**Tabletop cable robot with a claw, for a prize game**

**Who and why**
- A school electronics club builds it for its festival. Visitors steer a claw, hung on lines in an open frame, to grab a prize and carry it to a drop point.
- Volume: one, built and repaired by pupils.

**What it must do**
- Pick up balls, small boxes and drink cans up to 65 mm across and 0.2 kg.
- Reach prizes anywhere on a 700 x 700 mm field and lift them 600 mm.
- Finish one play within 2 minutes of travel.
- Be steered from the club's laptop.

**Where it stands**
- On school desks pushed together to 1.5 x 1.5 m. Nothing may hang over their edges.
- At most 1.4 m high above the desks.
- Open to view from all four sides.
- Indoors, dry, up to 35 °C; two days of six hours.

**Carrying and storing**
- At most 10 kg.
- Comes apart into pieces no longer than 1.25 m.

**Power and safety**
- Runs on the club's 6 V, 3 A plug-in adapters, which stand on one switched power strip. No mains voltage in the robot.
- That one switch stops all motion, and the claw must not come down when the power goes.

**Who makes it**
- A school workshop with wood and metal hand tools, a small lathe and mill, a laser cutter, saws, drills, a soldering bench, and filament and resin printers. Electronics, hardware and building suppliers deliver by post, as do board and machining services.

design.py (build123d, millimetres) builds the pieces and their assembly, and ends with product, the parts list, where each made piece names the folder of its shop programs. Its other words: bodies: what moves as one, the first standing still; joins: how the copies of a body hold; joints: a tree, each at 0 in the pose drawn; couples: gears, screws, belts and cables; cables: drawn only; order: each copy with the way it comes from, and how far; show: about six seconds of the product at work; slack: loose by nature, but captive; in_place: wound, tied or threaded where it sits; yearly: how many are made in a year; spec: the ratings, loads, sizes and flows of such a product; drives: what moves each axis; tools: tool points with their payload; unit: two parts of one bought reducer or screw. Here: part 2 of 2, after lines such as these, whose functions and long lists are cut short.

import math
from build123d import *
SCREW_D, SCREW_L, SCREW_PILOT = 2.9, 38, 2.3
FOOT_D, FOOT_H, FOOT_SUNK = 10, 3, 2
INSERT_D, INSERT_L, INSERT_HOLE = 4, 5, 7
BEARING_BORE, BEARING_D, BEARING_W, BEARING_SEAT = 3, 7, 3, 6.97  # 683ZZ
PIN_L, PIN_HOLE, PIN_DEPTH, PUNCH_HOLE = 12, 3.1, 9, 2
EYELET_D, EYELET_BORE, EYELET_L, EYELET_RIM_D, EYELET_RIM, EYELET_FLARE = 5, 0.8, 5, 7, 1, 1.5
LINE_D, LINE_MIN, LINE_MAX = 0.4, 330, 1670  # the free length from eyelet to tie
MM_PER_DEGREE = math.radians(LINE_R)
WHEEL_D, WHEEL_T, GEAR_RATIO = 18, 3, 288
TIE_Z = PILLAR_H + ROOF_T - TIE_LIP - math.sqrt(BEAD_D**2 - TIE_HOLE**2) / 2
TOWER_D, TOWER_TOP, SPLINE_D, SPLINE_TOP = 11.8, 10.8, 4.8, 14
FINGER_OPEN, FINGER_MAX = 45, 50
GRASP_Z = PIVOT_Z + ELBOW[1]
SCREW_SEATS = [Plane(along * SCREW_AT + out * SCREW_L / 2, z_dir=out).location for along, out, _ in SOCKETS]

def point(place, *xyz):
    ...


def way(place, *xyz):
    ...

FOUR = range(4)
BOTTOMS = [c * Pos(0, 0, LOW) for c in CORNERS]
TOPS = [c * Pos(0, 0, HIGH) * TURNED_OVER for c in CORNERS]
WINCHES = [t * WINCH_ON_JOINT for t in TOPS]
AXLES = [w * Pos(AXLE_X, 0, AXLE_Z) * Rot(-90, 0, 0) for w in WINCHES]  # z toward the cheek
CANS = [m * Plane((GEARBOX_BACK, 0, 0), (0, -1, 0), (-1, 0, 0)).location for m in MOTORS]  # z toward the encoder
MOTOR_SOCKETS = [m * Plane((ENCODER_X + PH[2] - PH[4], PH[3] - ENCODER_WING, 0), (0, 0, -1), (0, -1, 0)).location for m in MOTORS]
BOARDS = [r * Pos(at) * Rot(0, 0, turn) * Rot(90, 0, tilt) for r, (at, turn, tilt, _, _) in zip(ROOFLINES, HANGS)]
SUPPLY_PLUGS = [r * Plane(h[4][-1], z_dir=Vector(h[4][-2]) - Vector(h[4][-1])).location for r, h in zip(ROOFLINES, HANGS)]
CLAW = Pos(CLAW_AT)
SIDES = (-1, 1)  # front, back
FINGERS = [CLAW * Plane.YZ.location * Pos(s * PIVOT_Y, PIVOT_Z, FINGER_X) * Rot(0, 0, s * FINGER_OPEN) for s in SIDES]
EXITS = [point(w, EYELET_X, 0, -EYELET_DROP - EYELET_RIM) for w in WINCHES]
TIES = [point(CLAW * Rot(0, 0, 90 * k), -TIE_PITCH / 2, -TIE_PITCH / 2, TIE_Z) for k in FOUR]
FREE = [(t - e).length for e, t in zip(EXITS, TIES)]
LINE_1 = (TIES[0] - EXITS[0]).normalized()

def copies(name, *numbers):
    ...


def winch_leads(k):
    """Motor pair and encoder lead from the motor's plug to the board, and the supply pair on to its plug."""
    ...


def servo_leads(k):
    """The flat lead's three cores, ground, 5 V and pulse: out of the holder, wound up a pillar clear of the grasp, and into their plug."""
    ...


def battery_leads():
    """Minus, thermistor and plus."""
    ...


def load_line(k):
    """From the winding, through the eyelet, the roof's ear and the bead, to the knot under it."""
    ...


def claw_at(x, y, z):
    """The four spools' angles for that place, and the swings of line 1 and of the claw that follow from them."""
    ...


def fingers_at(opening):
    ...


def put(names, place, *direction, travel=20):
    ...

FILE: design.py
def corner_steps(k):
    """Built on the bench: a bottom and a top joint, a winch, and its board."""
    n, pair, w = k + 1, (2 * k + 1, 2 * k + 2), WINCHES[k]
    return [
        {"group": f"bottom {n}", "steps": [{"put": [f"Bottom joint-{n}"]}, put(f"Foot-{n}", w, 0, 0, -1)]},
        {"group": f"top {n}", "steps": [{"put": [f"Top joint-{n}"]}, put(copies("Insert", *pair), w, 0, 0, 1), put(f"Eyelet-{n}", w, 0, 0, -1)]},
        # The inner ring lies on the press's table, and the pin goes in until it is flush with it
        {"group": f"axle {n}", "steps": [{"put": [f"Bearing outer ring-{n}", f"Bearing inner ring-{n}"]}, put(f"Spool pin-{n}", w, 0, -1, 0)]},
        {"group": f"wound spool {n}", "steps": [{"put": [f"Spool-{n}"]}, {"put": [f"Line winding-{n}"], "in_place": "wound"}]},
        {"group": f"winch {n}", "steps": [
            {"put": [f"Winch mount-{n}"]},
            put(copies("Insert", *[8 + p for p in pair]), w, 0, -1, 0, travel=30),
            put(f"@wound spool {n}", w, 0, 0, 1, travel=35),
            put(f"@axle {n}", w, 0, 1, 0),  # pressed by its outer ring; the pin only slides into the spool
            put([f"{part}-{n}" for part in MOTOR_PARTS], w, 0, -1, 0, travel=30),
            put(copies("Motor screw", *pair), w, 0, -1, 0, travel=30)]},
        {"group": f"board {n}", "steps": [
            {"put": [f"Winch board-{n}"]},
            put([f"Socket {kind}-{n}" for kind in BOARD_PLUGS], BOARDS[k], 0, 0, 1),
            put([f"Plug {kind}-{n}" for kind in BOARD_PLUGS], BOARDS[k], 0, 0, 1)]}]


def screw_in(joint, socket):
    """The screw of one socket; joints count the four bottom ones first, and the post's socket is the last."""
    return put(f"Socket screw-{3 * joint + socket + 1}", (BOTTOMS + TOPS)[joint] * SCREW_SEATS[socket], 0, 0, 1, travel=60)


def square_steps(level, first):
    """Two sides of joint, rail and joint, pushed onto the two rails between them. Each pipe is screwed fast before the next piece comes."""
    rails = copies("Rail", *range(first + 1, first + 5))
    starts, ends = ([screw_in(first + (k + far) % 4, far ^ (first > 0)) for k in FOUR] for far in (0, 1))
    return [
        {"group": f"{level} front", "steps": [{"put": [f"@{level} 1"]}, put(rails[0], Pos(), 1, 0, 0, travel=60), starts[0], put(f"@{level} 2", Pos(), 1, 0, 0, travel=60), ends[0]]},
        {"group": f"{level} back", "steps": [{"put": [f"@{level} 4"]}, put(rails[2], Pos(), 1, 0, 0, travel=60), ends[2], put(f"@{level} 3", Pos(), 1, 0, 0, travel=60), starts[2]]},
        {"group": f"{level} square", "steps": [
            {"put": [f"@{level} front"]}, put(rails[1], Pos(), 0, 1, 0, travel=60), starts[1], put(rails[3], Pos(), 0, 1, 0, travel=60), ends[3],
            put(f"@{level} back", Pos(), 0, 1, 0, travel=60), ends[1], starts[3]]}]


def made(folder, material, finish, **more):
    return {"folder": folder, "material": material, "finish": finish, **more}


def bought(name, material, finish, grams, **more):
    return {"bought": name, "material": material, "finish": finish, "grams": grams, **more}


MOTOR_PARTS = ("Gearbox", "Motor can", "Brush cap", "Encoder", "Rotor", "Motor shaft", "Motor socket")
BOARD_PLUGS = ("PH2", "PH4", "XH2")
GEAR_MOTOR = f"TT gear motor 6 V 2.8 A stall, 67 rpm, with {GEAR_RATIO}:1 gearbox and 3.3 V Hall encoder"
SERVO = "MG92B metal-gear micro servo 5 V 1.2 A stall"
LINE = "braided polyethylene line 0.4 mm, 200 N"
GREY, WHITE, BLACK = "#4c5058 plastic", "white plastic", "black plastic"

product = {
    "name": "Tabletop four-line cable robot with a two-finger claw",
    "yearly": 1,  # a school club builds one for its festival
    "pieces": {
        "Post": made("pipe", "PVC", GREY),
        "Rail": made("pipe", "PVC", GREY),
        "Bottom joint": made("bottom_joint", "PETG", WHITE),
        "Top joint": made("top_joint", "PETG", WHITE),
        "Winch mount": made("winch_mount", "PETG", BLACK),
        "Spool": made("spool", "resin", BLACK),  # for its fine groove; it stays cool behind the mount's wall, and the shaft's flats press it with 3 MPa
        "Winch board": made("winch_board", "FR4", BLACK),
        "Deck": made("deck", "PETG", WHITE),
        "Roof": made("roof", "PETG", WHITE),
        "Servo holder": made("servo_holder", "PETG", WHITE),
        "Front finger": made("front_finger", "PETG", WHITE),
        "Back finger": made("back_finger", "PETG", WHITE),
        "Finger pad": made("finger_pad", "rubber EPDM", WHITE),
        "Claw board": made("claw_board", "FR4", WHITE),
        "Foot": {"bought": f"FOOT {FOOT_D}x{FOOT_H}"},
        "Socket screw": {"bought": f"TAPPING {SCREW_D}x{SCREW_L}"},
        "Insert": {"bought": f"INSERT M3x{INSERT_L}"},
        "Mount screw": {"bought": "ISO10642 M3x8", "finish": "blackened steel"},
        "Motor screw": {"bought": "ISO7045 M3x25"},
        "Horn screw": {"bought": "ISO7045 M2x10", "finish": "blackened steel"},
        "Long tapping screw": {"bought": "TAPPING 2.2x9.5"},
        "Short tapping screw": {"bought": "TAPPING 2.2x6.5"},
        "Bearing outer ring": {"bought": "BEARING 683"},
        "Bearing inner ring": {"bought": "BEARING 683"},
        "Spool pin": {"bought": f"ISO2338 {BEARING_BORE}x{PIN_L}"},
        "Eyelet": bought(f"flanged alumina eyelet {EYELET_BORE} x {EYELET_D} x {EYELET_L + EYELET_RIM}", "ceramic", "white ceramic", 0.4),
        "Gearbox": bought(GEAR_MOTOR, "ABS", "#e3cc1f plastic", 12),
        "Motor can": bought(GEAR_MOTOR, "steel", "zinc steel", 12),
        "Brush cap": bought(GEAR_MOTOR, "PA6", BLACK, 1.5),
        "Encoder": bought(GEAR_MOTOR, "FR4", BLACK, 1.5),
        "Rotor": bought(GEAR_MOTOR, "steel", "blackened steel", 8),
        "Motor shaft": bought(GEAR_MOTOR, "acetal (POM)", WHITE, 2),
        "Motor socket": bought(GEAR_MOTOR, "PA6", WHITE, 0.4),
        "Line winding": bought(LINE, "polyethylene cord", "#e4e1d2 plastic", 0.2),
        "Line lead": bought(LINE, "polyethylene cord", "#e4e1d2 plastic", 0.01),
        "Line bead": bought("round stop bead 4 mm, bore 1 mm", "acetal (POM)", WHITE, 0.04),
        "Socket PH2": bought("JST B2B-PH-K socket 2 A", "PA6", WHITE, 0.2),
        "Socket PH4": bought("JST B4B-PH-K socket 2 A", "PA6", WHITE, 0.3),
        "Socket XH2": bought("JST B2B-XH-A socket 3 A", "PA6", WHITE, 0.3),
        "Socket XH3": bought("JST B3B-XH-A socket 3 A", "PA6", WHITE, 0.4),
        "Plug PH2": bought("JST PHR-2 plug 2 A", "PA6", WHITE, 0.2),
        "Plug PH4": bought("JST PHR-4 plug 2 A", "PA6", WHITE, 0.3),
        "Plug PH6": bought("JST PHR-6 plug 2 A", "PA6", WHITE, 0.4),
        "Plug XH2": bought("JST XHP-2 plug 3 A", "PA6", WHITE, 0.3),
        "Plug XH3": bought("JST XHP-3 plug 3 A", "PA6", WHITE, 0.4),
        "Supply plug": bought("keyed two-pole inline supply plug 6 V 3 A", "PA6", BLACK, 0.6),
        "Servo case": bought(SERVO, "ABS", "#1b2450 plastic", 12.3),
        "Servo output": bought(SERVO, "brass", "brass", 1.5, threads=[{"male": False, "d": 2, "pitch": 0.4, "from": [0, 0, SPLINE_TOP], "to": [0, 0, SPLINE_TOP - 5]}]),
        "Horn": bought("single-arm horn, 20-tooth spline", "PA6", WHITE, 0.3),
        "Servo header": bought("right-angle pin header 1 x 3, 2.54 mm, 3 A", "PBT", BLACK, 0.3),
        "Servo plug": bought("three-pole JR plug 2.54 mm, 3 A", "PA6", BLACK, 0.4),
        "Battery": bought("three-wire LiPo battery pack 2S 7.4 V 300 mAh 20C with balancing protection board and 10k thermistor", "lithium polymer", "#a8283c plastic", 20),
        "Battery tape": bought("self-adhesive hook-and-loop tape, low profile, both halves", "PA6", WHITE, 0.4),
    },
    "bodies": {
        "frame": [],
        **{f"spool {n}": [f"{part}-{n}" for part in ("Spool", "Motor shaft", "Spool pin", "Bearing inner ring", "Line winding")] for n in (1, 2, 3, 4)},
        **{f"rotor {n}": [f"Rotor-{n}"] for n in (1, 2, 3, 4)},
        "line": ["Line lead-1"],
        "knot": ["Line bead-1"],
        "claw": ["Deck-1", "Roof-1", "Servo holder-1", "Claw board-1", "Battery-1", "Battery tape-1", "Socket XH3-1", "Plug XH3-1", *copies("Line bead", 2, 3, 4), *copies("Long tapping screw", *range(1, 11)),
                 *copies("Short tapping screw", 1, 2, 3, 4), *copies("Servo case", 1, 2), *copies("Servo header", 1, 2), *copies("Servo plug", 1, 2)],
        **{f"{side.lower()} finger": [f"{side} finger-1", *[f"{part}-{n}" for part in ("Servo output", "Horn", "Horn screw", "Finger pad")]] for n, side in ((1, "Front"), (2, "Back"))},
    },
    # The tape's halves stick to roof and battery. For charging the pack is unplugged, pulled 2 mm off the hooks and slid out toward +x.
    "joins": [
        *[[f"{a}-{n}", f"{b}-{n}", how] for n in (1, 2, 3, 4) for a, b, how in (
            ("Foot", "Bottom joint", "glue"), ("Eyelet", "Top joint", "glue"), ("Bearing outer ring", "Winch mount", "press"),
            ("Spool pin", "Bearing inner ring", "press"), ("Line winding", "Spool", "linked"), ("Plug PH6", "Motor socket", "press"))],
        *[[f"Insert-{n}", f"Top joint-{(n + 1) // 2}", "press"] for n in range(1, 9)],
        *[[f"Insert-{n + 8}", f"Winch mount-{(n + 1) // 2}", "press"] for n in range(1, 9)],
        *[[f"Socket {kind}-{n}", f"Winch board-{n}", "solder"] for n in (1, 2, 3, 4) for kind in BOARD_PLUGS],
        *[[f"Plug {kind}-{n}", f"Socket {kind}-{n}", "press"] for n in (1, 2, 3, 4) for kind in BOARD_PLUGS],
        *[[f"{a}-{n}", f"{b}-{n}", "press"] for n in (1, 2) for a, b in (("Horn", "Servo output"), ("Servo plug", "Servo header"))],
        *[[part, "Claw board-1", "solder"] for part in ("Socket XH3-1", "Servo header-1", "Servo header-2")],
        ["Plug XH3-1", "Socket XH3-1", "press"], ["Battery tape-1", "Roof-1", "glue"], ["Battery-1", "Battery tape-1", "glue"],
        ["Finger pad-1", "Front finger-1", "glue"], ["Finger pad-2", "Back finger-1", "glue"],
    ],
    # The four winches move the claw 400 mm each way in x and y, with its ties from 150 to 850 mm high.
    # It hangs on all four lines alike, but joints form a tree, so line 1 carries the claw's place: it swings in its eyelet (exit),
    # is paid out (line 1) and swings in the roof's ear (tie). claw_at() gives these swings and all four spools' angles
    # Tied at its roof's corners, the empty claw leans 10 degrees at 200 mm from the middle and 28 at the far corners; hanging() allows for it.
    # Round and light prizes are picked up anywhere, a can of the full payload within 250 mm of the middle.
    # End of travel and home: a stopper knot in each line, LINE_MIN above its tie, can't pass the eyelet. The claw is first set on the desk's
    # middle, which gives the lengths roughly; it is then run to each top corner until that knot seats and the encoder stops
    "joints": [
        *[{"name": f"winch {k + 1}", "type": "hinge", "on": "frame", "moves": f"spool {k + 1}", "at": AXLES[k].position, "axis": way(AXLES[k], 0, 0, 1),
           "range": [round((length - FREE[k]) / MM_PER_DEGREE) for length in (LINE_MIN, LINE_MAX)]} for k in FOUR],
        *[{"name": f"rotor {k + 1}", "type": "hinge", "on": "frame", "moves": f"rotor {k + 1}", "at": CANS[k].position, "axis": way(CANS[k], 0, 0, 1)} for k in FOUR],
        {"name": "exit", "type": "ball", "on": "frame", "moves": "line", "at": EXITS[0], "axis": [0, 0, 1], "slack": True},
        {"name": "line 1", "type": "slide", "on": "line", "moves": "knot", "at": TIES[0], "axis": LINE_1, "range": [LINE_MIN - FREE[0], LINE_MAX - FREE[0]]},
        {"name": "tie", "type": "ball", "on": "knot", "moves": "claw", "at": TIES[0], "axis": [0, 0, 1], "slack": True},
        *[{"name": f"{side} finger", "type": "hinge", "on": "claw", "moves": f"{side} finger", "at": f.position, "axis": [s, 0, 0], "range": [-FINGER_OPEN, FINGER_MAX - FINGER_OPEN]}
          for side, s, f in zip(("front", "back"), SIDES, FINGERS)],
    ],
    "couples": [
        {"follows": "line 1", "drive": "winch 1", "ratio": MM_PER_DEGREE, "cable": True},
        *[{"follows": f"rotor {n}", "drive": f"winch {n}", "ratio": GEAR_RATIO, "between": [f"Rotor-{n}", f"Motor shaft-{n}"], "unit": True} for n in (1, 2, 3, 4)],
    ],
    # With a gearbox that passes 40 %, a winch pulls 5.1 N at its rated 0.31 A and 11 N at the 0.5 A limit; it runs 62 mm/s unloaded.
    # The worst load is claw and payload, 0.32 kg, on one diagonal pair of lines at the top: 4.1 N, or 4.7 N with the eyelet's friction.
    # That is 0.13 mN m at the rotor, a quarter of the motor's own drag (0.17 A at 2.8 mN m/A), so the gearing holds it without current.
    # Cradling the payload asks 0.02 N m of a finger, 0.08 if it is slippery; pinching it between the rubber toes (friction 0.7) asks 0.14, half the stall torque, for one carry.
    "drives": [
        *[{"joint": f"winch {n}", "by": [f"Gearbox-{n}", f"Motor shaft-{n}"], "rated": 0.045, "peak": 0.1, "speed": 400} for n in (1, 2, 3, 4)],
        *[{"joint": f"{side} finger", "by": [f"Servo case-{n}", f"Servo output-{n}"], "rated": 0.1, "peak": 0.3, "speed": 460} for n, side in ((1, "front"), (2, "back"))],
    ],
    "tools": [{"on": "Servo holder-1", "at": point(CLAW, 0, 0, GRASP_Z), "payload_kg": 0.2}],
    # 6 V, 3 A at each corner, from an adapter outside the robot: supply plug, yellow and blue pair, J1 and a 3 A fuse on the winch board.
    #   Motor: MOSFET bridge on IO6 and IO7, by J2 and the red and black pair. Each input pulses one diagonal at 20 kHz, and an interlock keeps a leg from conducting through.
    #   IO3 reads the current within each pulse, and it is cut back at 0.5 A; a resettable fuse (holds 0.5 A, trips at 1) cuts off a motor that stays stalled.
    #   Brake: relay K1, held in by the supply, takes the motor off its bridge and shorts it whenever the supply is gone.
    #   Encoder: ESP32-C3 inputs IO18 and IO19, by J3 and the black four-core lead. IO4 sees the supply fall, and the count is then stored.
    # 3.3 V, 0.5 A on each winch board, from an AMS1117: radio module and encoder.
    # 7.4 V from the claw's battery, by its three wires, J1 and a 3 A fuse; SW1 switches the converter. IO0 reads the voltage and IO1 the thermistor.
    #   The pack balances its own cells, and is charged off the robot, by the same plug, on an 8.4 V charger with a thermistor input.
    # 5 V, 3 A on the claw board, from a TPS565208, and through Q1 to both servos (1.2 A each at stall), by J2, J3 and their flat leads; pulses from IO6 and IO7.
    # 3.3 V, 0.5 A on the claw board, from an AP2112K: radio module.
    # Stop: the switch of the adapters' power strip cuts all four winches, and their relays drop. Q1 is off unless IO3 holds it on, which it does
    #   only while it hears the winches, so the servos lose their supply within 0.2 s. A laptop steers the five boards by radio; a lost link halts them.
    "cables": [
        *[load_line(k) for k in FOUR],
        *[cable for k in FOUR for cable in winch_leads(k)],
        *[cable for k in (0, 1) for cable in servo_leads(k)],
        *battery_leads(),
    ],
    # Plugs are crimped to their leads; here each goes into its socket as a piece of its own
    "order": [
        *[step for k in FOUR for step in corner_steps(k)],
        *square_steps("bottom", 0),
        *square_steps("top", 4),
        {"group": "roof", "steps": [{"put": ["Roof-1"]}, put("Battery tape-1", CLAW, 0, 0, -1)]},
        {"group": "claw board", "steps": [{"put": ["Claw board-1"]}, put(["Socket XH3-1", *copies("Servo header", 1, 2)], CLAW, 0, 0, 1)]},
        *[{"group": f"{side.lower()} finger", "steps": [{"put": [f"{side} finger-1"]}, {"put": [f"Finger pad-{n}"], "in_place": "wound"}]} for n, side in ((1, "Front"), (2, "Back"))],
        {"group": "claw", "steps": [
            {"put": ["Servo holder-1"]},
            *[put([f"Servo case-{n}", f"Servo output-{n}"], CLAW, 0, 0, -1) for n in (1, 2)],
            put(copies("Long tapping screw", 7, 8, 9, 10), CLAW, 1, 0, 0),
            put("Deck-1", CLAW, 0, 0, 1),
            put(copies("Long tapping screw", 5, 6), CLAW, 0, 0, 1, travel=40),
            put("@claw board", CLAW, 0, 0, 1, travel=35),
            put(copies("Short tapping screw", 1, 2, 3, 4), CLAW, 0, 0, 1, travel=35),
            put(copies("Servo plug", 1, 2), CLAW, -1, 0, 0),
            put(copies("Horn", 1, 2), CLAW, 1, 0, 0, travel=25),
            *[put(f"@{side} finger", CLAW, 1, 0, 0, travel=45) for side in ("front", "back")],
            put(copies("Horn screw", 1, 2), CLAW, 1, 0, 0, travel=25),
            put("@roof", CLAW, 0, 0, 1),
            put(copies("Long tapping screw", 1, 2, 3, 4), CLAW, 0, 0, 1),
            {"put": ["Battery-1"], "path": [[0, 0, -2], [60, 0, 0]]},
            {"put": ["Plug XH3-1"], "path": [[0, 0, 7], [0, -30, 0]]}]},
        {"put": ["@bottom square"]},
        # The posts are screwed upright, and the top square is one rigid piece, before it is lowered onto them
        *[step for k in FOUR for step in (put(f"Post-{k + 1}", Pos(), 0, 0, 1, travel=60), screw_in(k, 2))],
        put("@top square", Pos(), 0, 0, 1, travel=60),
        *[screw_in(k + 4, 2) for k in FOUR],
        *[put(f"@winch {n}", Pos(), 0, 0, 1, travel=30) for n in (1, 2, 3, 4)],
        put(copies("Mount screw", *range(1, 9)), Pos(), 0, 0, 1, travel=35),
        *[step for k in FOUR for step in (put(f"Plug PH6-{k + 1}", MOTOR_SOCKETS[k], 0, 0, 1), put(f"@board {k + 1}", BOARDS[k], 0, 0, 1), put(f"Supply plug-{k + 1}", SUPPLY_PLUGS[k], 0, 0, -1))],
        put("@claw", Pos(), 0, -1, 0, travel=750),
        {"put": ["Line lead-1"], "in_place": "threaded"},
        put(copies("Line bead", 1, 2, 3, 4), CLAW, 0, 0, -1, travel=10),
    ],
    "show": [
        {"move": claw_at(0, 0, 600), "seconds": 0.8},
        {"move": claw_at(-330, -300, 520), "seconds": 0.9},
        {"move": claw_at(-330, -300, 155), "seconds": 0.8},
        {"move": fingers_at(0), "seconds": 0.5},
        {"move": claw_at(-330, -300, 800), "seconds": 1},
        {"move": claw_at(350, 300, 750), "seconds": 1.3},
        {"move": claw_at(350, 300, 330), "seconds": 0.7},
        {"move": fingers_at(FINGER_OPEN), "seconds": 0.4},
        {"move": claw_at(*point(CLAW, 0, 0, TIE_Z)), "seconds": 0.9},
    ],
    "spec": {"grams": 8000, "size": [1200, 1200, 1230], "volts": 6},
}
